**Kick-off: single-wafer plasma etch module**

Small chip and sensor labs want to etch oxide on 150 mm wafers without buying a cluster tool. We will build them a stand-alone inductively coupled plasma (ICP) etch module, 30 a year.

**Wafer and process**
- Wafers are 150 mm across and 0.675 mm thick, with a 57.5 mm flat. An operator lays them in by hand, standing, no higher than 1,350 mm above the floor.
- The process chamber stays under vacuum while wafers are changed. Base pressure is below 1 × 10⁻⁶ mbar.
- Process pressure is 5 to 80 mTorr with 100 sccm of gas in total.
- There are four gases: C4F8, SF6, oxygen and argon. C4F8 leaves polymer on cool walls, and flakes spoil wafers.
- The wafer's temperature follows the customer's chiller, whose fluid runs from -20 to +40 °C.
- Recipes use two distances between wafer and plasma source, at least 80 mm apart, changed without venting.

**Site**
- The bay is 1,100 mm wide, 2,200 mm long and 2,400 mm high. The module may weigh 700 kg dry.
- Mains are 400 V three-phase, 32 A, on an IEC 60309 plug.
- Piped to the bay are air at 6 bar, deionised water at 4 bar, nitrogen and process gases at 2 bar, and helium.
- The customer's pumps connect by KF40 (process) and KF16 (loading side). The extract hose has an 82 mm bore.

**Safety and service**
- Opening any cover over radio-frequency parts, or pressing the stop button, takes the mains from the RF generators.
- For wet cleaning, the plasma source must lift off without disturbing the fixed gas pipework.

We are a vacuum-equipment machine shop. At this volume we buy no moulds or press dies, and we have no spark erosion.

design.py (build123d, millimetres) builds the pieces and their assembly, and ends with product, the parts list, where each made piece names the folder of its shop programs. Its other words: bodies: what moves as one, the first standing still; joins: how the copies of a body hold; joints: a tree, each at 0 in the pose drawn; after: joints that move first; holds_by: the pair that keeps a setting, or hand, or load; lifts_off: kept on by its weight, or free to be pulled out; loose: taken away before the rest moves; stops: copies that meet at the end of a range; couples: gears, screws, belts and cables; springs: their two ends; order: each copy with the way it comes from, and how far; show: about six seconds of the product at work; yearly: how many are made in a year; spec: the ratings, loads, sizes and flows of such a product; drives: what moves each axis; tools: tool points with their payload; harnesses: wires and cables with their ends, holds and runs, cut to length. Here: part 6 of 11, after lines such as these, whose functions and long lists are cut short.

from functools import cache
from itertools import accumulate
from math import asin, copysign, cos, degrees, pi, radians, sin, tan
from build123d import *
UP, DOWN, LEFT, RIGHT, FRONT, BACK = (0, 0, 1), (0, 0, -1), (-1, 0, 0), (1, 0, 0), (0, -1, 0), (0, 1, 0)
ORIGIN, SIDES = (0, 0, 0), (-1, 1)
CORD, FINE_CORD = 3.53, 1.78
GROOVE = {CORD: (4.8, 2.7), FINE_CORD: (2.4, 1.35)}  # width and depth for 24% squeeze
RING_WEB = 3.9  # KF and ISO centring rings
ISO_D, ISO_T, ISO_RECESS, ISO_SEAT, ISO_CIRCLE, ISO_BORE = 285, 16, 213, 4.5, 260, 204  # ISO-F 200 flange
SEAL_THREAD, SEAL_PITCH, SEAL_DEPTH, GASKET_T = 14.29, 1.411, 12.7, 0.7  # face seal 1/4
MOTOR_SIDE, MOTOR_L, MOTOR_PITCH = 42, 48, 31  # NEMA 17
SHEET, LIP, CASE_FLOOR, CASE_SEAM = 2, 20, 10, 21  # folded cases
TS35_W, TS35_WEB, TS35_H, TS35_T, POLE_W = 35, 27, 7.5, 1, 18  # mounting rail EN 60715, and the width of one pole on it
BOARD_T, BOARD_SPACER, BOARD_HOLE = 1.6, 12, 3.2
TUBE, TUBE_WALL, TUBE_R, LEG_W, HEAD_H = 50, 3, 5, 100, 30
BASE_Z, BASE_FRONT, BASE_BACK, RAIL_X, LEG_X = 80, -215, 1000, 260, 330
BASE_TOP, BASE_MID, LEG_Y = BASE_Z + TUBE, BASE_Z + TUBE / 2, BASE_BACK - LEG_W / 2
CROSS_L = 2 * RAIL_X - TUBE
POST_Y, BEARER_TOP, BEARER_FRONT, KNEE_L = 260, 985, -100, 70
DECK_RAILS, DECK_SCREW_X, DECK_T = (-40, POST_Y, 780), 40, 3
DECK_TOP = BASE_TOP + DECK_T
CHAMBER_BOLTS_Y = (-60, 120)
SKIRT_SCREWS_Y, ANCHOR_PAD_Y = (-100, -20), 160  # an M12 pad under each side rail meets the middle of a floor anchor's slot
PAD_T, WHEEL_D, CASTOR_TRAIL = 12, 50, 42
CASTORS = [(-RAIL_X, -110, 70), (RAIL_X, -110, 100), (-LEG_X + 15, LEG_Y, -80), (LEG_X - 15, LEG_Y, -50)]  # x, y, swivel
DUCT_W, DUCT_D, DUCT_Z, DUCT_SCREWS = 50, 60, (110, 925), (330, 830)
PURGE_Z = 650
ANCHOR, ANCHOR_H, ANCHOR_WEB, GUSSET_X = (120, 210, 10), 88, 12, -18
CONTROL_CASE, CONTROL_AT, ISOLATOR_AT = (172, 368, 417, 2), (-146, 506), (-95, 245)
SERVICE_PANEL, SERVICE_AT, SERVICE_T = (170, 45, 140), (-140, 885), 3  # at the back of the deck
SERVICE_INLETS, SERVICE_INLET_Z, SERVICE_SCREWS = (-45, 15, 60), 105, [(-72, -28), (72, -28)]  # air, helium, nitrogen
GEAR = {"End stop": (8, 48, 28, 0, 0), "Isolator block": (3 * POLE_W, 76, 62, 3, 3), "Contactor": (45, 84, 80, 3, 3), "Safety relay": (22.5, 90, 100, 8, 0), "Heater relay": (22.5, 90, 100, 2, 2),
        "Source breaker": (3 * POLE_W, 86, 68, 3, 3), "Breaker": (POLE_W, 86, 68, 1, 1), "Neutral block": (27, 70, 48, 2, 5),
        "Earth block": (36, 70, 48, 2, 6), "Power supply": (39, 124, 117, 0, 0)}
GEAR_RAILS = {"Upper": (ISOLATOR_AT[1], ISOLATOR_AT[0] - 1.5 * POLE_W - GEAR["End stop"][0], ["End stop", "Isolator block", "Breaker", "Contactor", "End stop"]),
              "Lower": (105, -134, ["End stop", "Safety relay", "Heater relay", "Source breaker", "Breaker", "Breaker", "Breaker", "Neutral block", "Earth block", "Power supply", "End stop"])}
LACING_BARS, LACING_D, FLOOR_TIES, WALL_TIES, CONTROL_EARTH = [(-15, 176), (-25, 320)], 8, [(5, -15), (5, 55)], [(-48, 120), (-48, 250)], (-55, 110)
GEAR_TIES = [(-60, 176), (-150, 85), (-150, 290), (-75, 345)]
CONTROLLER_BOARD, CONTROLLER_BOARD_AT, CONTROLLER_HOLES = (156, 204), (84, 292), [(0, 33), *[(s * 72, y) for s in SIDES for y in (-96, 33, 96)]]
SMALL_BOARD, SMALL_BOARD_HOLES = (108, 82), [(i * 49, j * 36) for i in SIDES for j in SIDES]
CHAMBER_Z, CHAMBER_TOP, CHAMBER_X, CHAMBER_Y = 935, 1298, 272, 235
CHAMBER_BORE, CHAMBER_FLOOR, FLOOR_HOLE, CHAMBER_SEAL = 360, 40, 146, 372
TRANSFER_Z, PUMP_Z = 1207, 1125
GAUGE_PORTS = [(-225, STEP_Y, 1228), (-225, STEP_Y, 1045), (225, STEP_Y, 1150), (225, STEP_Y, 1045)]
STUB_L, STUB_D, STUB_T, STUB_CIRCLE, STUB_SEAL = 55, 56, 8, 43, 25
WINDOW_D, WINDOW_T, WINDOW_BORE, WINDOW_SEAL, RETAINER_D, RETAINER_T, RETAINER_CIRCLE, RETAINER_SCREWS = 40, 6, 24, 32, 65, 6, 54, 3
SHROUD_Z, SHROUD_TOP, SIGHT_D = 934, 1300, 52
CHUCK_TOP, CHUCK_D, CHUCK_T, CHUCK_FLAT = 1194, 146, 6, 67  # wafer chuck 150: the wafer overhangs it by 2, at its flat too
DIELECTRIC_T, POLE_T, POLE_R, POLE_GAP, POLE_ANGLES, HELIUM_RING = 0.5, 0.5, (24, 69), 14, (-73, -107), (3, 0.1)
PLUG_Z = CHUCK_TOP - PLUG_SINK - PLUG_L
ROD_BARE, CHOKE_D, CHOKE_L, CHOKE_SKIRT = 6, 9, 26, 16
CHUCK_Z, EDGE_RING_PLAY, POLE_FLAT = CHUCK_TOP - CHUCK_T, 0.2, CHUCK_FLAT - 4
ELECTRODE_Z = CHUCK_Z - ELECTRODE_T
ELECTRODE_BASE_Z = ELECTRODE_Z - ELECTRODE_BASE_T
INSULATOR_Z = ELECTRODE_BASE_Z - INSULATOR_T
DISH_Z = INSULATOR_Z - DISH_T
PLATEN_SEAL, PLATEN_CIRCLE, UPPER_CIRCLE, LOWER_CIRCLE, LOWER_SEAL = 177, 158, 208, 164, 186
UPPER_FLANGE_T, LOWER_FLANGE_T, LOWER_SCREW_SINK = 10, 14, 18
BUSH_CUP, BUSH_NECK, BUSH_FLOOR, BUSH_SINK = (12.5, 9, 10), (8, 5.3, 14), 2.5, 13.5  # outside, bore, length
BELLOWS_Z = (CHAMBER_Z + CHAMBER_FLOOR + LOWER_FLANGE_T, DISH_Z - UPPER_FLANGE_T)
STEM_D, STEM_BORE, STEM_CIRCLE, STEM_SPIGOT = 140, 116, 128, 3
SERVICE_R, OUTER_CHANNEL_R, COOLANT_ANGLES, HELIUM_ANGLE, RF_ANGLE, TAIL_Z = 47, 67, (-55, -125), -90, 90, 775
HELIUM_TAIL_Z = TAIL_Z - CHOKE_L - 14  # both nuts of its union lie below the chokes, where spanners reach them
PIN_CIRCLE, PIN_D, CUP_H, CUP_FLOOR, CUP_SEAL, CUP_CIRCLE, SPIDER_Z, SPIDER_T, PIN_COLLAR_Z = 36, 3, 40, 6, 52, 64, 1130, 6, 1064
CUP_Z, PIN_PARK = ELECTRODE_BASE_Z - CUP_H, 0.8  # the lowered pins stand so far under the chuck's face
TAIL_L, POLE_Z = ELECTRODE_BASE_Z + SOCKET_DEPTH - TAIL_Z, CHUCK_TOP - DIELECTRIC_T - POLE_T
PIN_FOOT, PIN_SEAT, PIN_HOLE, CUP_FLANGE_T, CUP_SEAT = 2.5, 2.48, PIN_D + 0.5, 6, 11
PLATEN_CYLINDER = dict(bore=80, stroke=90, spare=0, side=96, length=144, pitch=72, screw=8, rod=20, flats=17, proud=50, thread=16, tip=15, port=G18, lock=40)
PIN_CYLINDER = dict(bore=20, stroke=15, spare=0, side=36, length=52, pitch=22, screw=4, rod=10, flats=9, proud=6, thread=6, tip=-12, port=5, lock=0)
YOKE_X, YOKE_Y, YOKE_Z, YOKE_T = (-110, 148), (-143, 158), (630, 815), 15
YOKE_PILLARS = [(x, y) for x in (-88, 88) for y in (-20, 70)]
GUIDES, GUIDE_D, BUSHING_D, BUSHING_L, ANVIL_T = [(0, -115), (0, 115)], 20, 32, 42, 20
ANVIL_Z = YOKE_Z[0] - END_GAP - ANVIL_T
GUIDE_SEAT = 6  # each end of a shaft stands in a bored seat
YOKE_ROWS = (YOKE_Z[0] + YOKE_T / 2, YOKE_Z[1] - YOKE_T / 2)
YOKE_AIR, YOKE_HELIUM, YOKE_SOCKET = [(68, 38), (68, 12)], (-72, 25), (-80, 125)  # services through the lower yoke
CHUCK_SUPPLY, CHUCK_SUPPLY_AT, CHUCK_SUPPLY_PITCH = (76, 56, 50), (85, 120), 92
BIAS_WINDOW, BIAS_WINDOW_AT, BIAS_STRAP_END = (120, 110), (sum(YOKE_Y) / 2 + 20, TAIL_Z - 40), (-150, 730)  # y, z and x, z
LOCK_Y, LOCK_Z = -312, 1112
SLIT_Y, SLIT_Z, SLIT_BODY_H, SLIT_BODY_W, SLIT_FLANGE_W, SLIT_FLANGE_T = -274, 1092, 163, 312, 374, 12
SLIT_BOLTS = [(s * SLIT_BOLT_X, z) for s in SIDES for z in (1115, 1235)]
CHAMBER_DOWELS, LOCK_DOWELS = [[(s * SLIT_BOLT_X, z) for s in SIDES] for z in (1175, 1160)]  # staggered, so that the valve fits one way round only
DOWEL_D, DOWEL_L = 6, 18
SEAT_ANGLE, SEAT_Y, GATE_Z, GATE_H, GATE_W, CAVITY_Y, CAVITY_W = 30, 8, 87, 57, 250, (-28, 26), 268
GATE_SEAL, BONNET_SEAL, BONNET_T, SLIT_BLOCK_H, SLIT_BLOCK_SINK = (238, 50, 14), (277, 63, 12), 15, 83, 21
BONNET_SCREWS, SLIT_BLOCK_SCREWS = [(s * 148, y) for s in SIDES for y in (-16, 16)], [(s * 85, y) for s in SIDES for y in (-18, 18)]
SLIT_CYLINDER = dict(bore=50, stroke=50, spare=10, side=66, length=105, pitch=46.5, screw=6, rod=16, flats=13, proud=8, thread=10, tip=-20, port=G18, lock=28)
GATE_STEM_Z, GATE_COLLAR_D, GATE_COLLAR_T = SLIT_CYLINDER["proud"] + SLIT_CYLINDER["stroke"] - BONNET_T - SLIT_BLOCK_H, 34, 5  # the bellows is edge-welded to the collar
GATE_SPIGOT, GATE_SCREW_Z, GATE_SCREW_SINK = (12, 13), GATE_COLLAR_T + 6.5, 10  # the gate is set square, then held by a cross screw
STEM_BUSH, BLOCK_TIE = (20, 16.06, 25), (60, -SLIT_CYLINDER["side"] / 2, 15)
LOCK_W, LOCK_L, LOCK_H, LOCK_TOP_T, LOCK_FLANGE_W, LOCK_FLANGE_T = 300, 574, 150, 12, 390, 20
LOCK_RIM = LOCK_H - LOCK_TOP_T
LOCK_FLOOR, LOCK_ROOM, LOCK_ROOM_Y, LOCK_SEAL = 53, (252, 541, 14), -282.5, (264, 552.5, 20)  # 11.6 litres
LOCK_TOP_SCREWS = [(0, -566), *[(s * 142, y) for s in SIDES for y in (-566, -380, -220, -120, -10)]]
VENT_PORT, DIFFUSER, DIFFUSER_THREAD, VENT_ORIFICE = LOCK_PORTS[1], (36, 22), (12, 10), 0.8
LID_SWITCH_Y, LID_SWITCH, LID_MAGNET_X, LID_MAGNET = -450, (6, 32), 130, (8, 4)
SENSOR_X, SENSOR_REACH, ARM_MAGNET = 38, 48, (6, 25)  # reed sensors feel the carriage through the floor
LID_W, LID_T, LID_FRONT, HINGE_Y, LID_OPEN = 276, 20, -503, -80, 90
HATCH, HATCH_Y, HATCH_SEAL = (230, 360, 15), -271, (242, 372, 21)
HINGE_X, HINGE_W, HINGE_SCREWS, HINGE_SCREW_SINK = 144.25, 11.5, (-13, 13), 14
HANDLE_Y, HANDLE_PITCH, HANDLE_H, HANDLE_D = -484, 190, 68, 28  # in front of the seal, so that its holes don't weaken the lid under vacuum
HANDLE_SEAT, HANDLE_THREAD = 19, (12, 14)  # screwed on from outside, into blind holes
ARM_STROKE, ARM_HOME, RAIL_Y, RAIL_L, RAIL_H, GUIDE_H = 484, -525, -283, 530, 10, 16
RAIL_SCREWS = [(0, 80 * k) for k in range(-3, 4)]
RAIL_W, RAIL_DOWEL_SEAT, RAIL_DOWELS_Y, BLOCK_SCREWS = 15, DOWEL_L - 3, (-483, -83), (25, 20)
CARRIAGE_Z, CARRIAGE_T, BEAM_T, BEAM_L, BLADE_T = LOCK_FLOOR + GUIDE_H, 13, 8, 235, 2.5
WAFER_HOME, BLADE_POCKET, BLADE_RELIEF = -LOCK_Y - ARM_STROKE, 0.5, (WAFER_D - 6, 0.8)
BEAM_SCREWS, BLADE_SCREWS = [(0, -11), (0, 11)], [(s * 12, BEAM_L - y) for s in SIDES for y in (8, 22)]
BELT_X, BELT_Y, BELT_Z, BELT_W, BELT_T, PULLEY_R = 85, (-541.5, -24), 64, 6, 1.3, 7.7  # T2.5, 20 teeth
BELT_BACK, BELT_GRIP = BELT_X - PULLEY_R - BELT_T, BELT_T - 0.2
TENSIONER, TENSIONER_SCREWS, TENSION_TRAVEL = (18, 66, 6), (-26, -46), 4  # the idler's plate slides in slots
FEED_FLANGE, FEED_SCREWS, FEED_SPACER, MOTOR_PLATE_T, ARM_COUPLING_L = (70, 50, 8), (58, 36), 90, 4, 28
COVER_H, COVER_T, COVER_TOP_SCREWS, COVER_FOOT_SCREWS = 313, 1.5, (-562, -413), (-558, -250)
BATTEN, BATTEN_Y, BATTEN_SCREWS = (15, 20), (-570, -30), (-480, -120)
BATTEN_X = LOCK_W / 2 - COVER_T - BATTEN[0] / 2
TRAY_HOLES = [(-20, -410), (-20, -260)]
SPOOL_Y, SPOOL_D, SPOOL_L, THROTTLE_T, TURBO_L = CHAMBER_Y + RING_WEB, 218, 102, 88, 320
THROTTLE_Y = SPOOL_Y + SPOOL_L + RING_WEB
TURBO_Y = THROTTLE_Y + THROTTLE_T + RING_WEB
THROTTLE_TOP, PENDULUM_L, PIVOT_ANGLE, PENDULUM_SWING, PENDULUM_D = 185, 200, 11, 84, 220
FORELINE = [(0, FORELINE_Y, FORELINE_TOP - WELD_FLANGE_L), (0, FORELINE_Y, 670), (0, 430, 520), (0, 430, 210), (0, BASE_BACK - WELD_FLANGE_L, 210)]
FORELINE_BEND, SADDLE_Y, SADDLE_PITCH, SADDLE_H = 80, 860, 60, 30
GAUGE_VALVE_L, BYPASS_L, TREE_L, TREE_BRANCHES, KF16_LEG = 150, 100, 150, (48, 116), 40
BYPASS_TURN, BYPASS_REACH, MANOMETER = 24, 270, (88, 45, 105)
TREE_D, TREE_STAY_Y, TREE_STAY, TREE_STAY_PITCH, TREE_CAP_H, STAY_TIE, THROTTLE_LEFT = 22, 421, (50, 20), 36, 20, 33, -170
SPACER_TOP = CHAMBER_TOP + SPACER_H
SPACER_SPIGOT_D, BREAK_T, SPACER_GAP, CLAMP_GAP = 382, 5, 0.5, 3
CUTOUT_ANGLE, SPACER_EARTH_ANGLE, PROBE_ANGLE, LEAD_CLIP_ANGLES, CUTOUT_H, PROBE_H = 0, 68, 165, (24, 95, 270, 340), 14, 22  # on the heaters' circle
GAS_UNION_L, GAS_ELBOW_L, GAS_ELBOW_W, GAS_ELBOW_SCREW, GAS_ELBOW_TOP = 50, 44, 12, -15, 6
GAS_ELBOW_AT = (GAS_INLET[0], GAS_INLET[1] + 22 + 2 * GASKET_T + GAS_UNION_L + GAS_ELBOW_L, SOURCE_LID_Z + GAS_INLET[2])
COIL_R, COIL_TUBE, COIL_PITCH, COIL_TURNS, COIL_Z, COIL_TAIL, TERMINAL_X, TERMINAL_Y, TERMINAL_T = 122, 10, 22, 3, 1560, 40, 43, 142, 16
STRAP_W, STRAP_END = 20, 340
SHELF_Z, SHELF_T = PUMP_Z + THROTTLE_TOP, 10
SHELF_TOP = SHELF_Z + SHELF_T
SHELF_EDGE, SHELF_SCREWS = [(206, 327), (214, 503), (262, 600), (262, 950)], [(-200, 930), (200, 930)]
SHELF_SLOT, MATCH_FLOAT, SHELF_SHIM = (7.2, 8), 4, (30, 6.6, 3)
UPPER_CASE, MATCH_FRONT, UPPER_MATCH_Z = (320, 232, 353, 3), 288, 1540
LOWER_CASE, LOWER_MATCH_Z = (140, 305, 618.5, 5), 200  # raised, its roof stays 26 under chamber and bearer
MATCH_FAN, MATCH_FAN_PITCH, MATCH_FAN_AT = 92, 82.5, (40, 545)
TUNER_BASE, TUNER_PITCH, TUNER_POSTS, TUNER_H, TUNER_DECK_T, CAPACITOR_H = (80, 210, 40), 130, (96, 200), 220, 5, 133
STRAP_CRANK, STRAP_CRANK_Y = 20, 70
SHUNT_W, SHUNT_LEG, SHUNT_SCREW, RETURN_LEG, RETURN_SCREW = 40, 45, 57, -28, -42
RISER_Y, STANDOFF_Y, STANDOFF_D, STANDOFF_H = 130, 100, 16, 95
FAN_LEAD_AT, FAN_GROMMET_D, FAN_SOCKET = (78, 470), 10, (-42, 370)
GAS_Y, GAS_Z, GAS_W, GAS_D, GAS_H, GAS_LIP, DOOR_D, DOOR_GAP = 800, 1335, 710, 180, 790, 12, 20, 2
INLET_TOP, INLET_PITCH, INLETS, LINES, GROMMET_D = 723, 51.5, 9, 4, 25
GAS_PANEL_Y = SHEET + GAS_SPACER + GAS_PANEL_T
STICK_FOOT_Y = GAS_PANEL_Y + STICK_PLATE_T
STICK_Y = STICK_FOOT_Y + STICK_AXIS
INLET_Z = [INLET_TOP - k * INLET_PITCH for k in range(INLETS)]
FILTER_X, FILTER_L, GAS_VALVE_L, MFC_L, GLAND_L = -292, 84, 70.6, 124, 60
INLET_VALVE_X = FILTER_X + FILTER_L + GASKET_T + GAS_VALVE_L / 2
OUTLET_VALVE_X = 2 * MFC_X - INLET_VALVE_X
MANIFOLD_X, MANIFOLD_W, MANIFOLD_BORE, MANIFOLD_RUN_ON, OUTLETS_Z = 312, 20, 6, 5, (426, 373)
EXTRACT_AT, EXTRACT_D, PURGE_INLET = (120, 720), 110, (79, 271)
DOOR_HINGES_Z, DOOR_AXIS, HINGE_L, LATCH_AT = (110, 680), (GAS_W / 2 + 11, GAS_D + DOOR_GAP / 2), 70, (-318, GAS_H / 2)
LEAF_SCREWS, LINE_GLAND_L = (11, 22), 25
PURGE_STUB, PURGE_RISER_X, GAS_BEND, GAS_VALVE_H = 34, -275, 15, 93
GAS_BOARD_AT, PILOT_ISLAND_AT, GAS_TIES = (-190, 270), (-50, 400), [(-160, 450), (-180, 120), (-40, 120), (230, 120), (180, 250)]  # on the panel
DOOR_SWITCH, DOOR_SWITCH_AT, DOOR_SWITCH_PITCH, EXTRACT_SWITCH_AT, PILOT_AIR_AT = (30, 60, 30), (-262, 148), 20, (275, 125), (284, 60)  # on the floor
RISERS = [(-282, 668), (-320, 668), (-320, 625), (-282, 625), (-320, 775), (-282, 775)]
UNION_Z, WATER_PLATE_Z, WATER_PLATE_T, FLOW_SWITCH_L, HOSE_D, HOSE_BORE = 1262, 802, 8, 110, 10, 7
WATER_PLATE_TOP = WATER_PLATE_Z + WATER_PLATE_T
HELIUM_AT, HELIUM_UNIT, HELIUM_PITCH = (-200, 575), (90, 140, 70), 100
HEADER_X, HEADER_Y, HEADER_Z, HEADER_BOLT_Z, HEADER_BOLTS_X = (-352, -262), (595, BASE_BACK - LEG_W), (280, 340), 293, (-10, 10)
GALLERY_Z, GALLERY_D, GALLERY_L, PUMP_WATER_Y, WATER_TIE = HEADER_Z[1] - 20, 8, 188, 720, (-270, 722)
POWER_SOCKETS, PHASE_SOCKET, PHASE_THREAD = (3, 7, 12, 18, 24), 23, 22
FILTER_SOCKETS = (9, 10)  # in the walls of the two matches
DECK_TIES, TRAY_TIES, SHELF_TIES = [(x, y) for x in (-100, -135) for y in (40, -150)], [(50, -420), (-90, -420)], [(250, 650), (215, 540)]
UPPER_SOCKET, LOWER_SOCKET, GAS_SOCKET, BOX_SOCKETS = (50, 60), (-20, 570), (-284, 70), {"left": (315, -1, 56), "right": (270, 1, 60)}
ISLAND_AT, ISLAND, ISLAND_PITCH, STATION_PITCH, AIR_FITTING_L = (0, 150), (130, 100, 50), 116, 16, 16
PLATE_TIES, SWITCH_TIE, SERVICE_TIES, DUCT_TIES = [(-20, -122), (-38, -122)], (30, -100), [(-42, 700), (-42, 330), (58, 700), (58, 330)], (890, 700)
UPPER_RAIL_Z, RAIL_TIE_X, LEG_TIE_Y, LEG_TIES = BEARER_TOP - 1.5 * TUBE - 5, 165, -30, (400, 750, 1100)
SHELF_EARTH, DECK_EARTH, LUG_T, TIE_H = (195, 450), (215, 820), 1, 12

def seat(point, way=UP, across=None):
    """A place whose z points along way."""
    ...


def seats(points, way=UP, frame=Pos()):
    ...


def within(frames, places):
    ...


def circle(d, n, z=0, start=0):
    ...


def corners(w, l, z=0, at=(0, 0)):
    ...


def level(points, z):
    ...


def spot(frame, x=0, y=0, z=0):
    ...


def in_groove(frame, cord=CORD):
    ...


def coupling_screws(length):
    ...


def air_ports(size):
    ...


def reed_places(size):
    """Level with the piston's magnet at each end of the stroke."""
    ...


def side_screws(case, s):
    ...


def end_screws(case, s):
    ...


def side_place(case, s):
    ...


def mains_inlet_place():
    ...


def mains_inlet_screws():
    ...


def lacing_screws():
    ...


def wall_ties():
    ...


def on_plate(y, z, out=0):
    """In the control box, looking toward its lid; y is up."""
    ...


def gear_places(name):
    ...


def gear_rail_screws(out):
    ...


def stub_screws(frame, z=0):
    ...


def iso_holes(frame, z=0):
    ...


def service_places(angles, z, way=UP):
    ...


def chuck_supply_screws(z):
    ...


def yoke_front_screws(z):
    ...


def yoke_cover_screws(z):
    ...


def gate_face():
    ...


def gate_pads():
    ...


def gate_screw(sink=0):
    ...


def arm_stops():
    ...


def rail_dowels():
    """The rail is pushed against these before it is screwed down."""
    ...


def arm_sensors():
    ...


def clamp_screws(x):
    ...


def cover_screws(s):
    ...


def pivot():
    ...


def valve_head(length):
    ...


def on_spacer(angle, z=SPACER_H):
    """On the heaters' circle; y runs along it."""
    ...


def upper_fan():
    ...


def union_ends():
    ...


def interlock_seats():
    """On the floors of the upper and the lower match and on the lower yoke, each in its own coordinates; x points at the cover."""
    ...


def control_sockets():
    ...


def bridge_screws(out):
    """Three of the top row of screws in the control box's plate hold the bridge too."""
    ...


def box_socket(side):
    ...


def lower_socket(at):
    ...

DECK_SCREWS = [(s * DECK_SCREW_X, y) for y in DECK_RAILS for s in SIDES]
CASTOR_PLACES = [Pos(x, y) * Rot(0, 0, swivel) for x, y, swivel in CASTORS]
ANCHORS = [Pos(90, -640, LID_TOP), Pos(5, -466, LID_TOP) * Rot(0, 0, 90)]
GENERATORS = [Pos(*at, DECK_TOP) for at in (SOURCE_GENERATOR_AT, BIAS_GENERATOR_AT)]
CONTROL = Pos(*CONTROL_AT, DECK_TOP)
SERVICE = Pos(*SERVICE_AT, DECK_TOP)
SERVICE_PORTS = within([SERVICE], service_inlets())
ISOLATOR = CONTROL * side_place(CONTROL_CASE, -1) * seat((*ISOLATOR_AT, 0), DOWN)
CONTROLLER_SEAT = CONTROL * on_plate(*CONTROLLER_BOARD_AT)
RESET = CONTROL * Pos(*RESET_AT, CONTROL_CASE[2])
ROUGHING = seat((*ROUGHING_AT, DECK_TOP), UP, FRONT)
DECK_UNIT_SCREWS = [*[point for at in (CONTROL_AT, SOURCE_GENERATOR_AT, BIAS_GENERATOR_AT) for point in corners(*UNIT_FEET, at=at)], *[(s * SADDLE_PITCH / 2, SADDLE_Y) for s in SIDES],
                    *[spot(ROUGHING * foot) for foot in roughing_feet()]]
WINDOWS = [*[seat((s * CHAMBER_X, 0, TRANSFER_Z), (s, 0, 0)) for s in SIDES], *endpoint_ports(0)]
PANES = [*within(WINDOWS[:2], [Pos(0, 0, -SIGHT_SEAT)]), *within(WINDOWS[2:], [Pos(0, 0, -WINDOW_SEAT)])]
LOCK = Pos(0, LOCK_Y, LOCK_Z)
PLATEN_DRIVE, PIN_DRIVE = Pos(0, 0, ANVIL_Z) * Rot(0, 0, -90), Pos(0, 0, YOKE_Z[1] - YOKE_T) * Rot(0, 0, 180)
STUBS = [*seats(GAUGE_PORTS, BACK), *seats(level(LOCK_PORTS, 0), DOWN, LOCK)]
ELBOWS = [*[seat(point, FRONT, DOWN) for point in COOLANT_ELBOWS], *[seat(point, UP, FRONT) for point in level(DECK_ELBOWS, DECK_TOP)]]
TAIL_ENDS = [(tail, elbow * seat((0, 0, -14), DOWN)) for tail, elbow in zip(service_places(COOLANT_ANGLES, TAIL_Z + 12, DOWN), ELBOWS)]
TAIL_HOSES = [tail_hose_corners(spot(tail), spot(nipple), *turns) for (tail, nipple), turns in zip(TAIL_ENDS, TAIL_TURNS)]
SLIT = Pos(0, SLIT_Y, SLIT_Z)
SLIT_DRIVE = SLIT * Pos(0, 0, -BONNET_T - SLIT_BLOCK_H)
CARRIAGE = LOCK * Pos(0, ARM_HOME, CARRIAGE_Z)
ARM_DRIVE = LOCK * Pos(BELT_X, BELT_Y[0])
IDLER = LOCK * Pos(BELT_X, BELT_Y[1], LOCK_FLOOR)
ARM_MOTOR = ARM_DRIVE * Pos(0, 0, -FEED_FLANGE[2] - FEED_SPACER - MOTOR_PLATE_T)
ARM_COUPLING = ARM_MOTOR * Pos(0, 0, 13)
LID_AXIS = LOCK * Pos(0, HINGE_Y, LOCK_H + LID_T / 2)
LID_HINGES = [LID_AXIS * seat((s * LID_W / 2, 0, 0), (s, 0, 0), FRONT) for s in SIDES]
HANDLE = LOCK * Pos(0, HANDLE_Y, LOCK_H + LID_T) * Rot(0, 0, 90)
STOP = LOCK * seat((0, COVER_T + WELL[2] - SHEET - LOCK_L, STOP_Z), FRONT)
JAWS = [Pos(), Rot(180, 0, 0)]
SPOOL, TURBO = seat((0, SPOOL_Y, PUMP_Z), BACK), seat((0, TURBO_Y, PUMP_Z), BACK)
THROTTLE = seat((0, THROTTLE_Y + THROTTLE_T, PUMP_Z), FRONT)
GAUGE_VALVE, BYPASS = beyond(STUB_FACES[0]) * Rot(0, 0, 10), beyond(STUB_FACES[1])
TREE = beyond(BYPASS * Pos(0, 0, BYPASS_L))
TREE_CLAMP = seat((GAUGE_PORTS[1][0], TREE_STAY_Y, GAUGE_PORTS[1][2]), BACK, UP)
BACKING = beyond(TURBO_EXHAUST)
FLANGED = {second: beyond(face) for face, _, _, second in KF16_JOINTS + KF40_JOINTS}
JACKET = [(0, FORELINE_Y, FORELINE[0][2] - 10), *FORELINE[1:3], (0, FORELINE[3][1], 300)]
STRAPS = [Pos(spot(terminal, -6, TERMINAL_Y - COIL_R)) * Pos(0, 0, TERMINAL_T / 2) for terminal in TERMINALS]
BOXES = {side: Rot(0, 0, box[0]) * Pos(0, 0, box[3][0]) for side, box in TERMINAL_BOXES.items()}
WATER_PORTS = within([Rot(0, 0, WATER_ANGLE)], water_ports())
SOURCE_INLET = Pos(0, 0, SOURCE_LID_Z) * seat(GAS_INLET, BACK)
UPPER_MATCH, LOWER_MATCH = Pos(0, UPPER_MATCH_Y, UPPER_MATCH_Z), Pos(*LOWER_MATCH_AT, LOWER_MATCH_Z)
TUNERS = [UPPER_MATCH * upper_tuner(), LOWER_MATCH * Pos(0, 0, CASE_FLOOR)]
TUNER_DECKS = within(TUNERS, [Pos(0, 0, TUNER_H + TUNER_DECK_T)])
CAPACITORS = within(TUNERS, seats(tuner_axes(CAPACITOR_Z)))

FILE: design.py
FAN_SEATS = [LOWER_MATCH * side_place(LOWER_CASE, -1) * Pos(*MATCH_FAN_AT), UPPER_MATCH * upper_fan()]
COIL_LINK, STRAP_ENDS = Pos(spot(CAPACITORS[1], z=-SHEET)), [strap * Pos(0, STRAP_END - TERMINAL_Y, rise) for strap, rise in zip(STRAPS, (STRAP_CRANK, -STRAP_CRANK))]
COIL_RETURN = Pos(STRAP_ENDS[1].position.X, STRAP_END, UPPER_MATCH_Z + CASE_FLOOR)
RETURN_FOOT, STANDOFF = COIL_RETURN * Pos(RETURN_SCREW, 0), TUNERS[1] * Pos(0, STANDOFF_Y, TUNER_H + TUNER_DECK_T)
INDUCTOR_LUG = seat((BIAS_STRAP_END[0], BIAS_WINDOW_AT[0], BIAS_STRAP_END[1]), LEFT, FRONT)
LAP_JOINTS = [STRAP_ENDS[0] * Pos(0, 0, SHEET), STRAP_ENDS[1], INDUCTOR_LUG]  # between two straps that are bolted together

GAS = Pos(0, GAS_Y, GAS_Z)
STICKS = [GAS * Pos(0, STICK_Y, z) for z in INLET_Z[:LINES]]
ON_PANEL = [GAS * seat((0, STICK_FOOT_Y, z), BACK) for z in INLET_Z[:LINES]]
PURGE_STICK, PURGE_GLAND_X = GAS * Pos(0, STICK_Y, INLET_Z[LINES]), OUTLET_VALVE_X - GAS_VALVE_L / 2 - GASKET_T
GAS_BOARD_SEAT, PILOT_ISLAND, *GAS_MOUNTS = seats([(x, GAS_PANEL_Y, z) for x, z in (GAS_BOARD_AT, PILOT_ISLAND_AT, *GAS_TIES)], BACK, GAS)
BOARD_SEATS = [CONTROLLER_SEAT, *TUNER_DECKS, GAS_BOARD_SEAT * Rot(0, 0, 180)]
BOARDS = within(BOARD_SEATS, [Pos(0, 0, BOARD_SPACER)])
BOARD_SPACERS = [*seats(level(CONTROLLER_HOLES, 0), UP, CONTROLLER_SEAT), *within(BOARD_SEATS[1:], seats(level(SMALL_BOARD_HOLES, 0)))]
GASKETS_X = [x + s * (GAS_VALVE_L + GASKET_T) / 2 - GASKET_T / 2 for x in (INLET_VALVE_X, OUTLET_VALVE_X) for s in SIDES]
GAS_OUTLET = GAS * seat((MANIFOLD_X, STICK_Y - MANIFOLD_W / 2 - GLAND_L, OUTLETS_Z[0]), BACK)
GAS_UNION, LINE_GLAND = SOURCE_INLET * seat((0, 0, 22 + GASKET_T), DOWN), GAS_OUTLET * Pos(0, 0, -GASKET_T)
UNION_END, GAS_ELBOW = GAS_UNION * union_ends()[1], Pos(GAS_ELBOW_AT)
LINE_START, LINE_END = spot(GAS_ELBOW, GAS_ELBOW_W / 2), spot(LINE_GLAND, z=-LINE_GLAND_L)
GAS_LINE = [LINE_START, (185, *LINE_START[1:]), (185, LINE_START[1], 1500), (185, 560, 1500), (MANIFOLD_X, 715, 1500), (MANIFOLD_X, 715, LINE_END[2]), LINE_END]
DOOR_HINGES = [GAS * Pos(*DOOR_AXIS, z) for z in DOOR_HINGES_Z]
LATCH = GAS * seat((LATCH_AT[0], GAS_D + DOOR_GAP + DOOR_D, LATCH_AT[1]), BACK)
EXTRACT, PURGE = GAS * seat((-GAS_W / 2, *EXTRACT_AT), LEFT), GAS * seat((-GAS_W / 2, *PURGE_INLET), LEFT)
PURGE_LINE = [spot(PURGE, z=-PURGE_STUB), spot(GAS, PURGE_RISER_X, *PURGE_INLET), spot(PURGE_STICK, PURGE_RISER_X), spot(PURGE_STICK, PURGE_GLAND_X - GLAND_L)]

WATER_SOCKETS = [port * socket for port, socket in zip(WATER_PORTS, [Pos(0, 0, 61)] * 2 + [seat((14, 0, 17), RIGHT)] * 2 + [Pos(0, 0, 8)] * 2)]
WATER_ROUTES = [[(-335, 375, 1648), (-325, 470, 1585), (-300, 590, 1490), (-284, 660, 1375)],
                [(-350, 385, 1622), (-358, 480, 1585), (-345, 585, 1495), (-323, 657, 1375)],
                [(-345, 280, 1604), (-378, 410, 1580), (-365, 530, 1505), (-326, 612, 1385)],
                [(-335, 280, 1572), (-338, 410, 1555), (-312, 535, 1480), (-286, 612, 1380)],
                [(-268, 365, 1540), (-262, 500, 1484), (-255, 650, 1443), (-300, 755, 1385)],
                [(-250, 360, 1520), (-245, 500, 1488), (-237, 660, 1450), (-272, 765, 1385)]]
WATER_HOSES = [(socket, via, Pos(*riser, UNION_Z + 10)) for socket, via, riser in zip(WATER_SOCKETS, WATER_ROUTES, RISERS)]
HEADER = Pos(-LEG_X, HEADER_Y[1], HEADER_Z[0])
BLUE, RED = (0, 3, 5), (1, 2, 4)  # which risers carry supply and return

SOCKETS = dict(sorted({**{k: CONTROL * place for k, place in control_sockets().items()},
                       9: UPPER_MATCH * side_place(UPPER_CASE, 1) * Pos(*UPPER_SOCKET, SHEET), 10: LOWER_MATCH * lower_socket(LOWER_SOCKET), 11: GAS * seat((*GAS_SOCKET, 0), DOWN),
                       12: BOXES["right"] * box_socket("right"), 19: seat((*YOKE_SOCKET, YOKE_Z[0]), DOWN)}.items()))
SIGNAL_SOCKETS = [k for k in SOCKETS if k not in (*POWER_SOCKETS, PHASE_SOCKET)]
SOCKET_KINDS = {"Panel socket": [k for k in SIGNAL_SOCKETS if k not in FILTER_SOCKETS], "Filter socket": FILTER_SOCKETS, "Power socket": POWER_SOCKETS, "Three-phase socket": [PHASE_SOCKET]}
NUT_KINDS = {"Socket nut": [k for k in SOCKETS if k not in (19, PHASE_SOCKET)], "Three-phase socket nut": [PHASE_SOCKET]}  # the yoke is tapped for its socket
SENSOR_SOCKETS = [BOXES["left"] * box_socket("left"), LOWER_MATCH * lower_socket(FAN_SOCKET)]
INTERLOCKS = [frame * place for frame, place in zip((UPPER_MATCH, LOWER_MATCH, Pos(0, 0, YOKE_Z[0])), interlock_seats())]
HELIUM = Pos(*HELIUM_AT, WATER_PLATE_TOP)
ISLAND_SCREWS = [(ISLAND_AT[0] + s * ISLAND_PITCH / 2, ISLAND_AT[1]) for s in SIDES]
TIES = [*seats(level(DECK_TIES, DECK_TOP)), *seats(level(TRAY_TIES, SHEET - COVER_H), UP, LOCK), *seats(level(SHELF_TIES, SHELF_TOP)), *seats(level([*PLATE_TIES, SWITCH_TIE], ANVIL_Z), DOWN),
        SLIT_DRIVE * seat(BLOCK_TIE, FRONT), *seats(level(SERVICE_TIES, DECK_TOP)), *seats([(RAIL_X + TUBE / 2 + 2, POST_Y, z) for z in DUCT_TIES], RIGHT),
        seat((GAUGE_PORTS[1][0] + STAY_TIE, TREE_STAY_Y + TREE_STAY[1] / 2, GAUGE_PORTS[1][2]), BACK), seat((*WATER_TIE, WATER_PLATE_Z), DOWN),
        *within([CONTROL], [*seats(level(FLOOR_TIES, CASE_FLOOR)), *wall_ties(), *[on_plate(*at) for at in GEAR_TIES]]), *GAS_MOUNTS,
        *seats([(s * RAIL_TIE_X, POST_Y + TUBE / 2, UPPER_RAIL_Z) for s in SIDES], BACK), *seats([(LEG_X - TUBE / 2, LEG_Y + LEG_TIE_Y, z) for z in LEG_TIES], LEFT)]
EARTHS = [Pos(*SHELF_EARTH, SHELF_TOP), Pos(*DECK_EARTH, DECK_TOP), on_spacer(SPACER_EARTH_ANGLE, SPACER_TOP), CONTROL * Pos(*CONTROL_EARTH, CASE_FLOOR)]

AT = {
    # Frame
    "Side rail": [seat((s * RAIL_X, BASE_FRONT + TUBE, BASE_MID), BACK, (s, 0, 0)) for s in SIDES],
    "Cross rail": seats([*[(-CROSS_L / 2, y, BASE_MID) for y in (BASE_FRONT + TUBE / 2, *DECK_RAILS)], (-CROSS_L / 2, POST_Y, UPPER_RAIL_Z)], RIGHT),
    "Rear rail": [seat((-LEG_X - TUBE / 2, LEG_Y, BASE_MID), RIGHT)],
    "Rail cap": [seat((s * (LEG_X + TUBE / 2), LEG_Y, BASE_MID), (s, 0, 0)) for s in SIDES],
    "Base corner": [Pos(s * CROSS_L / 2, BASE_FRONT + TUBE, BASE_Z) * Rot(0, 0, 225 + 45 * s) for s in SIDES],
    "Post": [Pos(s * RAIL_X, POST_Y, BASE_TOP) for s in SIDES],
    "Bearer": seats([(s * RAIL_X, POST_Y + TUBE / 2, BEARER_TOP - TUBE / 2) for s in SIDES], FRONT),
    "Knee": [seat((s * RAIL_X, POST_Y - TUBE / 2, BEARER_TOP - 1.5 * TUBE), FRONT, (0, 0, -s)) for s in SIDES],
    "Leg": [Pos(s * LEG_X, LEG_Y, BASE_TOP) * Rot(0, 0, 90 - 90 * s) for s in SIDES],
    "Leg head": seats([(s * LEG_X, GAS_Y, GAS_Z - HEAD_H / 2) for s in SIDES], BACK),

    "Leg sleeve": seats([(s * LEG_X + x, BASE_BACK - LEG_W, HEADER_BOLT_Z) for s in SIDES for x in HEADER_BOLTS_X], BACK),
    "Head cap": [seat((s * LEG_X, y, GAS_Z - HEAD_H / 2), way) for y, way in ((GAS_Y, FRONT), (BASE_BACK, BACK)) for s in SIDES],
    "Shelf rail": [seat((TUBE / 2 - LEG_X, SHELF_SCREWS[0][1], SHELF_Z - SHELF_SHIM[2] - TUBE / 2), RIGHT)],
    "Castor pad": seats(level(CASTORS, BASE_Z - PAD_T)),
    "Anchor pad": [seat((s * (RAIL_X + TUBE / 2 - PAD_T), ANCHOR_PAD_Y, BASE_Z - TUBE / 2), (s, 0, 0), UP) for s in SIDES],
    "Castor": CASTOR_PLACES,
    "Castor wheel": within(CASTOR_PLACES, [seat((CASTOR_TRAIL, 0, WHEEL_D / 2), BACK)]),
    "Deck": [Pos(0, 0, BASE_TOP)],
    "Deck screw": seats(level(DECK_SCREWS, DECK_TOP)),
    "Cable duct": [Pos(RAIL_X + TUBE / 2, POST_Y, DUCT_Z[0])],
    "Duct screw": seats([(RAIL_X + TUBE / 2 + 2, POST_Y, z) for z in DUCT_SCREWS], RIGHT),
    "Anchor foot": ANCHORS,
    "Anchor web": within(ANCHORS, [seat((0, ANCHOR_WEB / 2, ANCHOR[2]), FRONT)]),
    "Anchor gusset": within(ANCHORS, [seat((GUSSET_X + ANCHOR[2] / 2, -ANCHOR_WEB / 2, ANCHOR[2]), LEFT, FRONT)]),
    # Units on the deck
    "Control floor": [CONTROL],
    "Control hood": [CONTROL],
    "Control back": [CONTROL],
    "Control lid": [CONTROL * side_place(CONTROL_CASE, -1)],
    "Control plate": [CONTROL * side_place(CONTROL_CASE, 1)],
    "Control hood screw": within([CONTROL], end_screws(CONTROL_CASE, -1) + end_screws(CONTROL_CASE, 1)),
    "Control lid screw": within([CONTROL], side_screws(CONTROL_CASE, -1)),
    "Control plate screw": within([CONTROL], [place for place in side_screws(CONTROL_CASE, 1) if place.position not in map(Vector, bridge_screws(0))]),
    "Isolator": [ISOLATOR],
    "Isolator knob": [ISOLATOR * Pos(0, 0, 10)],
    "Isolator nut": [ISOLATOR * seat((0, 0, -SHEET), DOWN)],
    "Reset switch": [RESET],
    "Reset button": [RESET],
    "Reset nut": [RESET * seat((0, 0, -SHEET), DOWN)],
    **{f"{rail} gear rail": [CONTROL * on_plate(y, z)] for rail, (z, y, _) in GEAR_RAILS.items()},
    "Gear rail screw": within([CONTROL], gear_rail_screws(TS35_T)),
    "Gear rail nut": within(within([CONTROL], gear_rail_screws(-SHEET)), [Rot(180, 0, 0)]),
    **{name: within([CONTROL], gear_places(name)) for name in GEAR},
    "Busbar": [CONTROL * gear_places("Source breaker")[0] * Pos(-1.5 * POLE_W, 0)],
    "Mains inlet": [CONTROL * mains_inlet_place()],
    "Mains inlet screw": within([CONTROL], mains_inlet_screws()),
    "Lacing bar": seats([(x, SHEET - CONTROL_CASE[1] / 2, z) for x, z in LACING_BARS], BACK, CONTROL),
    "Lacing screw": within([CONTROL], lacing_screws()),
    "Controller board": BOARDS[:1],
    "Board spacer": BOARD_SPACERS,
    "Board screw": within(BOARD_SPACERS, [Pos(0, 0, BOARD_SPACER + BOARD_T)]),
    "Source generator": [GENERATORS[0]],
    "Bias generator": [GENERATORS[1]],
    "Unit screw": seats(level(DECK_UNIT_SCREWS, BASE_TOP), DOWN),
    "Purge valve": [seat((RAIL_X, POST_Y - TUBE / 2, PURGE_Z), FRONT)],
    "Service panel": [SERVICE],
    "Service screw": seats(level(SERVICE_SCREWS, SERVICE_T), UP, SERVICE),
    "Air regulator": SERVICE_PORTS[:1],
    "Bulkhead union": [*SERVICE_PORTS[1:], GAS * seat((*PILOT_AIR_AT, 0), DOWN)],
    "Service nut": within(SERVICE_PORTS, [seat((0, 0, -SERVICE_T), DOWN)]),
    # Chamber
    "Chamber": [Pos(0, 0, CHAMBER_Z)],
    "Chamber bolt": seats([(s * RAIL_X, y, BEARER_TOP - TUBE) for s in SIDES for y in CHAMBER_BOLTS_Y], DOWN),
    "Liner": [Pos(0, 0, CHAMBER_Z + CHAMBER_FLOOR)],
    "Chamber seal": [in_groove(Pos(0, 0, CHAMBER_TOP + SPACER_GAP))],
    "Window seal": [in_groove(pane) for pane in PANES],
    "Window": PANES,
    "UV filter": within(PANES[:2], [Pos(0, 0, WINDOW_T)]),
    "Window retainer": WINDOWS,
    "Window screw": within(WINDOWS, seats(circle(RETAINER_CIRCLE, RETAINER_SCREWS, RETAINER_T))),
    "Port stub": STUBS,
    "Stub seal": within(STUBS, [Pos(0, 0, GROOVE[CORD][1] / 2)]),
    "Stub screw": [place for stub in STUBS for place in stub_screws(stub, STUB_T)],
    "Left shroud": [Pos(0, 0, SHROUD_Z)],
    "Right shroud": [Pos(0, 0, SHROUD_Z)],
    "Left shroud top": [Pos(0, 0, CHAMBER_TOP)],
    "Right shroud top": [Pos(0, 0, CHAMBER_TOP)],
    # Platen
    "Wafer": [Pos(0, 0, CHUCK_TOP)],
    "Chuck": [Pos(0, 0, CHUCK_Z)],
    "Chuck pole": [Pos(0, 0, POLE_Z), Pos(0, 0, POLE_Z + POLE_T) * Rot(0, 180, 0)],
    "Pole rod": service_places(POLE_ANGLES, TAIL_Z),
    "Rod sleeve": service_places(POLE_ANGLES, TAIL_Z + ROD_BARE),
    "Pole choke": service_places(POLE_ANGLES, TAIL_Z),
    "Chuck dielectric": [Pos(0, 0, CHUCK_TOP - DIELECTRIC_T)],
    "Edge ring": [Pos(0, 0, CHUCK_Z)],
    "Electrode": [Pos(0, 0, ELECTRODE_Z)],
    "Electrode base": [Pos(0, 0, ELECTRODE_BASE_Z)],
    "Coolant tail": service_places(COOLANT_ANGLES, TAIL_Z),
    "Helium tail": service_places([HELIUM_ANGLE], HELIUM_TAIL_Z),
    "Porous plug": service_places([HELIUM_ANGLE], PLUG_Z),
    "Bias rod": service_places([RF_ANGLE], TAIL_Z),
    "Bias strap": [Pos(0, 0, TAIL_Z)],
    "Bias strap screw": service_places([RF_ANGLE], TAIL_Z - SHEET, DOWN),
    "Tail union": service_places([HELIUM_ANGLE], HELIUM_TAIL_Z),
    "Chuck supply": [Pos(*CHUCK_SUPPLY_AT, YOKE_Z[0] + YOKE_T)],
    "Chuck supply screw": chuck_supply_screws(YOKE_Z[0] + YOKE_T + 3),
    "Platen insulator": [Pos(0, 0, INSULATOR_Z)],
    "Platen dish": [Pos(0, 0, DISH_Z)],
    "Platen stem": [Pos(0, 0, YOKE_Z[1])],
    "Platen seal": [in_groove(Pos(0, 0, z)) for z in (INSULATOR_Z, ELECTRODE_BASE_Z, DISH_Z)],
    "Electrode bush": seats(circle(PLATEN_CIRCLE, 6, DISH_Z + BUSH_SINK), DOWN),
    "Electrode screw": seats(circle(PLATEN_CIRCLE, 6, DISH_Z + BUSH_SINK - BUSH_FLOOR), DOWN),
    "Upper bellows flange": [Pos(0, 0, BELLOWS_Z[1])],
    "Platen bellows": [Pos(0, 0, BELLOWS_Z[0])],
    "Lower bellows flange": [Pos(0, 0, CHAMBER_Z + CHAMBER_FLOOR)],
    "Floor seal": [in_groove(seat((0, 0, CHAMBER_Z + CHAMBER_FLOOR), DOWN))],
    "Upper flange screw": seats(circle(UPPER_CIRCLE, 6, BELLOWS_Z[1], 30), DOWN),
    "Lower flange screw": seats(circle(LOWER_CIRCLE, 6, CHAMBER_Z + LOWER_SCREW_SINK), DOWN),
    "Pin cup": [Pos(0, 0, CUP_Z)],
    "Pin guide": [Pos(0, 0, CUP_Z)],
    "Cup seal": [in_groove(Pos(0, 0, ELECTRODE_BASE_Z), FINE_CORD)],
    "Cup screw": seats(circle(CUP_CIRCLE, 4, ELECTRODE_BASE_Z - CUP_FLANGE_T, 20), DOWN),
    "Pin bellows": [Pos(0, 0, PIN_COLLAR_Z)],
    "Pin stem": [Pos(0, 0, PIN_COLLAR_Z)],
    "Pin spider": [Pos(0, 0, SPIDER_Z)],
    "Spider screw": [Pos(0, 0, SPIDER_Z + SPIDER_T)],
    "Lift pin": seats(circle(PIN_CIRCLE, 3, SPIDER_Z, 90)),
    "Push rod stud": [Pos(0, 0, PIN_COLLAR_Z - 10), Pos(0, 0, YOKE_Z[1] - YOKE_T + PIN_CYLINDER["proud"] + 10)],
    "Push rod": [Pos(0, 0, YOKE_Z[1] - YOKE_T + PIN_CYLINDER["proud"])],
    "Pin cylinder": [PIN_DRIVE],
    "Pin piston": [Pos(0, 0, YOKE_Z[1] - YOKE_T)],
    "Pin cylinder screw": seats(corners(PIN_CYLINDER["pitch"], PIN_CYLINDER["pitch"], YOKE_Z[1] - YOKE_T - PIN_CYLINDER["length"]), DOWN),
    "Upper yoke": [Pos(0, 0, YOKE_Z[1] - YOKE_T)],
    "Stem screw": seats(circle(STEM_CIRCLE, 6, YOKE_Z[1] - YOKE_T + 7), DOWN),
    "Lower yoke": [Pos(0, 0, YOKE_Z[0])],
    "Yoke pillar": seats(level(YOKE_PILLARS, YOKE_Z[0] + YOKE_T)),
    "Yoke screw": [*seats(level(YOKE_PILLARS, YOKE_Z[1] - 9)), *seats(level(YOKE_PILLARS, YOKE_Z[0] + 9), DOWN)],
    "Ball bushing": seats([*level(GUIDES, YOKE_Z[1] - BUSHING_L), *level(GUIDES, YOKE_Z[0])]),
    "Guide shaft": seats(level(GUIDES, ANVIL_Z + ANVIL_T - GUIDE_SEAT)),
    "Guide stud": seats(level(GUIDES, CHAMBER_Z + GUIDE_SEAT + 18)),
    "Guide screw": seats(level(GUIDES, ANVIL_Z), DOWN),
    "Cylinder plate": [Pos(0, 0, ANVIL_Z)],
    "Platen cylinder": [PLATEN_DRIVE],
    "Platen piston": [Pos(0, 0, ANVIL_Z)],
    "Platen cylinder screw": seats(corners(PLATEN_CYLINDER["pitch"], PLATEN_CYLINDER["pitch"], ANVIL_Z - PLATEN_CYLINDER["length"]), DOWN),
    "Reed switch": [drive * place for drive, size in ((PLATEN_DRIVE, PLATEN_CYLINDER), (PIN_DRIVE, PIN_CYLINDER), (SLIT_DRIVE, SLIT_CYLINDER)) for place in reed_places(size)],
    "Yoke cover": [Pos(0, 0, YOKE_Z[0])],
    "Yoke cover screw": [place for z in YOKE_ROWS for place in yoke_cover_screws(z)],
    "Yoke front": [Pos(0, 0, YOKE_Z[0])],
    "Yoke front screw": [place for z in YOKE_ROWS for place in yoke_front_screws(z)],
    "Coolant elbow": ELBOWS[:4],
    "Vent filter": ELBOWS[4:],
    "Roughing elbow": [ROUGHING],
    "Elbow nut": [elbow * seat((0, 0, -t), DOWN) for elbow, t in zip(ELBOWS, [SHEET] * 2 + [DECK_T] * 3)],
    "Tail supply hose": [Pos(TAIL_HOSES[0][0])],
    "Tail return hose": [Pos(TAIL_HOSES[1][0])],
    "Hose clip": [end * Pos(0, 0, 2) * Rot(0, 0, 90) for ends in TAIL_ENDS for end in ends],
    # Slit valve
    "Slit body": [SLIT],
    "Slit seal": [in_groove(place) for place in (seat((0, -CHAMBER_Y, TRANSFER_Z), BACK), seat((0, LOCK_Y, TRANSFER_Z), FRONT), SLIT * Pos(0, 0, GATE_Z) * gate_face())],
    "Slit bolt": [*seats([(x, -CHAMBER_Y - SLIT_FLANGE_T, z) for x, z in SLIT_BOLTS], FRONT), *seats([(x, LOCK_Y + SLIT_FLANGE_T, z) for x, z in SLIT_BOLTS], BACK)],
    "Slit dowel": [seat((x, y - way[1] * (DOWEL_L - 7), z), way) for y, way, dowels in ((-CHAMBER_Y, BACK, CHAMBER_DOWELS), (LOCK_Y, FRONT, LOCK_DOWELS)) for x, z in dowels],
    "Slit gate": [SLIT * Pos(0, 0, GATE_Z)],
    "Gate pad": within([SLIT * Pos(0, 0, GATE_Z)], gate_pads()),
    "Gate screw": [SLIT * Pos(0, 0, GATE_Z) * gate_screw(GATE_SCREW_SINK)],
    "Slit rod stud": [SLIT * Pos(0, 0, GATE_STEM_Z + 18)],
    "Gate stem": [SLIT * Pos(0, 0, GATE_STEM_Z)],
    "Gate bellows": [SLIT],
    "Bonnet": [SLIT],
    "Bonnet seal": [in_groove(SLIT * Pos(0, sum(CAVITY_Y) / 2))],
    "Bonnet screw": seats(level(BONNET_SCREWS, -BONNET_T), DOWN, SLIT),
    "Actuator block": [SLIT_DRIVE],
    "Stem bush": [SLIT * Pos(0, 0, -BONNET_T - STEM_BUSH[2])],
    "Actuator screw": seats(level(SLIT_BLOCK_SCREWS, SLIT_BLOCK_SINK), DOWN, SLIT_DRIVE),
    "Slit cylinder": [SLIT_DRIVE],
    "Slit piston": [SLIT_DRIVE * Pos(0, 0, SLIT_CYLINDER["stroke"])],
    "Slit cylinder screw": seats(corners(SLIT_CYLINDER["pitch"], SLIT_CYLINDER["pitch"], -SLIT_CYLINDER["length"]), DOWN, SLIT_DRIVE),
    "Slit pilot": [SLIT_DRIVE * air_ports(SLIT_CYLINDER)[1]],
    # Load lock
    "Lock body": [LOCK],
    "Lock seal": [in_groove(LOCK * Pos(0, LOCK_ROOM_Y, LOCK_RIM))],
    "Lock top": [LOCK * Pos(0, 0, LOCK_RIM)],
    "Lock top screw": seats(level(LOCK_TOP_SCREWS, LOCK_H), UP, LOCK),
    "Lid seal": [in_groove(LOCK * Pos(0, HATCH_Y, LOCK_H))],
    "Lock lid": [LID_AXIS],
    "Hinge block": [LOCK * Pos(s * HINGE_X, HINGE_Y, LOCK_H) * Rot(0, 0, 90 - 90 * s) for s in SIDES],
    "Hinge pin": LID_HINGES,
    "Hinge barrel": LID_HINGES,
    "Hinge screw": seats([(s * HINGE_X, HINGE_Y + y, LOCK_H + LID_T - 2 - HINGE_SCREW_SINK) for s in SIDES for y in HINGE_SCREWS], UP, LOCK),
    "Handle foot": [HANDLE * Rot(0, 0, angle) * Pos(0, -HANDLE_PITCH / 2) for angle in (0, 180)],
    "Handle tube": [HANDLE * seat((0, 27 - HANDLE_PITCH / 2, HANDLE_H - 17), BACK)],
    "Handle screw": seats([(0, s * HANDLE_PITCH / 2, HANDLE_SEAT) for s in SIDES], UP, HANDLE),
    "Lid magnet": [LOCK * Pos(LID_MAGNET_X, LID_SWITCH_Y, LOCK_H + 0.5)],
    "Lid switch": [LOCK * seat((BATTEN_X, LID_SWITCH_Y, LOCK_RIM), DOWN)],
    "Rail": [LOCK * Pos(0, RAIL_Y, LOCK_FLOOR)],
    "Rail block": [LOCK * Pos(0, ARM_HOME, LOCK_FLOOR)],
    "Rail screw": seats([(x, RAIL_Y + y, LOCK_FLOOR + RAIL_H - 4.5) for x, y in RAIL_SCREWS], UP, LOCK),
    "Rail dowel": seats(level(rail_dowels(), LOCK_FLOOR - RAIL_DOWEL_SEAT), UP, LOCK),
    "Arm stop": seats(level(arm_stops(), LOCK_FLOOR - 12), UP, LOCK),
    "Carriage": [CARRIAGE],
    "Carriage screw": seats(corners(*BLOCK_SCREWS, CARRIAGE_T - 5), UP, CARRIAGE),
    "Arm magnet": [CARRIAGE * seat((SENSOR_X, 0, CARRIAGE_T), DOWN)],
    "Arm sensor": within([LOCK], arm_sensors()),
    "Belt clamp": [CARRIAGE * Pos(BELT_BACK, 0)],
    "Belt clamp screw": within([CARRIAGE], clamp_screws(BELT_BACK + BELT_T + 3)),
    "Arm beam": [CARRIAGE * Pos(0, 0, CARRIAGE_T)],
    "Beam screw": seats(level(BEAM_SCREWS, CARRIAGE_T + BEAM_T), UP, CARRIAGE),
    "Blade": [LOCK * Pos(0, WAFER_HOME, CARRIAGE_Z + CARRIAGE_T + BEAM_T)],
    "Blade screw": seats(level(BLADE_SCREWS, CARRIAGE_T + BEAM_T + BLADE_T), UP, CARRIAGE),
    "Belt": [LOCK * Pos(BELT_X, sum(BELT_Y) / 2, BELT_Z)],
    "Drive pulley": [ARM_DRIVE * Pos(0, 0, BELT_Z)],
    "Pulley screw": [ARM_DRIVE * seat((0, 9, BELT_Z - 5), BACK)],
    "Idler pulley": [LOCK * Pos(BELT_X, BELT_Y[1], BELT_Z)],
    "Idler stud": [IDLER * Pos(0, 0, TENSIONER[2])],
    "Tensioner": [IDLER],
    "Tensioner screw": seats([(0, y, TENSIONER[2]) for y in TENSIONER_SCREWS], UP, IDLER),
    "Feedthrough": [ARM_DRIVE],
    "Feedthrough shaft": [ARM_DRIVE * Pos(0, 0, -72)],
    "Feedthrough seal": [in_groove(ARM_DRIVE * seat(ORIGIN, DOWN))],
    "Vent diffuser": [LOCK * Pos(*VENT_PORT, LOCK_FLOOR)],
    "Motor spacer": seats(corners(*FEED_SCREWS, -FEED_FLANGE[2]), DOWN, ARM_DRIVE),
    "Motor plate": [ARM_MOTOR],
    "Motor plate screw": seats(corners(*FEED_SCREWS), DOWN, ARM_MOTOR),
    "Arm motor": [ARM_MOTOR],
    "Arm motor shaft": [ARM_MOTOR],
    "Arm motor screw": seats(corners(MOTOR_PITCH, MOTOR_PITCH, MOTOR_PLATE_T), UP, ARM_MOTOR),
    "Arm coupling": [ARM_COUPLING],
    "Arm coupling screw": within([ARM_COUPLING], coupling_screws(ARM_COUPLING_L)),
    "Cover batten": [LOCK * Pos(s * BATTEN_X, 0) for s in SIDES],
    "Batten screw": seats([(s * BATTEN_X, y, -BATTEN[1]) for s in SIDES for y in BATTEN_SCREWS], DOWN, LOCK),
    "Lock cover": [LOCK],
    "Cover side": [LOCK],
    "Cover tray": [LOCK * Pos(0, 0, -COVER_H)],
    "Cover screw": within([LOCK], cover_screws(-1) + cover_screws(1)),
    "Tray grommet": seats(level(TRAY_HOLES, SHEET - COVER_H), UP, LOCK),
    "Stop well": [STOP * Pos(0, 0, -SHEET)],
    "Stop switch": [STOP],
    "Stop button": [STOP],
    "Stop nut": [STOP * seat((0, 0, -SHEET), DOWN)],
    # Pumping line and gauges
    "Pump spool": [SPOOL],
    "ISO ring": seats([(0, y - RING_WEB / 2, PUMP_Z) for y in (SPOOL_Y, THROTTLE_Y, TURBO_Y)], BACK),
    "Flange bolt": [*iso_holes(SPOOL, ISO_T), *iso_holes(SPOOL * seat((0, 0, SPOOL_L), DOWN), ISO_T), *iso_holes(TURBO, ISO_T)],
    "Throttle body": [THROTTLE],
    "Throttle plate": [THROTTLE * pivot() * Rot(0, 0, PIVOT_ANGLE)],
    "Turbo pump": [TURBO],
    "Turbo rotor": [TURBO],
    "Backing valve": [BACKING],
    "Foreline flange": [FLANGED["Foreline flange-1"], seat((0, BASE_BACK, FORELINE[-1][2]), FRONT)],
    "Foreline": [Pos(FORELINE[0])],
    "Heater jacket": [Pos(JACKET[0])],
    "Pipe saddle": within([Pos(0, SADDLE_Y, FORELINE[-1][2])], JAWS),
    "Saddle block": [Pos(0, SADDLE_Y, DECK_TOP)],
    "Saddle screw": seats([(s * SADDLE_PITCH / 2, SADDLE_Y, FORELINE[-1][2] + SADDLE_H) for s in SIDES]),
    "Gauge valve": [GAUGE_VALVE],
    "Gauge pilot": [GAUGE_VALVE * valve_head(GAUGE_VALVE_L) * Pos(0, 0, 125)],
    "Manometer": [FLANGED["Manometer-1"]],
    "Bypass valve": [BYPASS * Rot(0, 0, BYPASS_TURN)],
    "Gauge tree": [TREE],
    "Tree stay": [TREE_CLAMP],
    "Tree cap": [TREE_CLAMP * Rot(0, 0, 180)],
    "Tree screw": seats([(s * TREE_STAY_PITCH / 2, -TREE_CAP_H, 0) for s in SIDES], FRONT, TREE_CLAMP),
    "Pirani gauge": [FLANGED["Pirani gauge-1"], FLANGED["Pirani gauge-2"]],
    "Foreline switch": [FLANGED["Foreline switch-1"]],
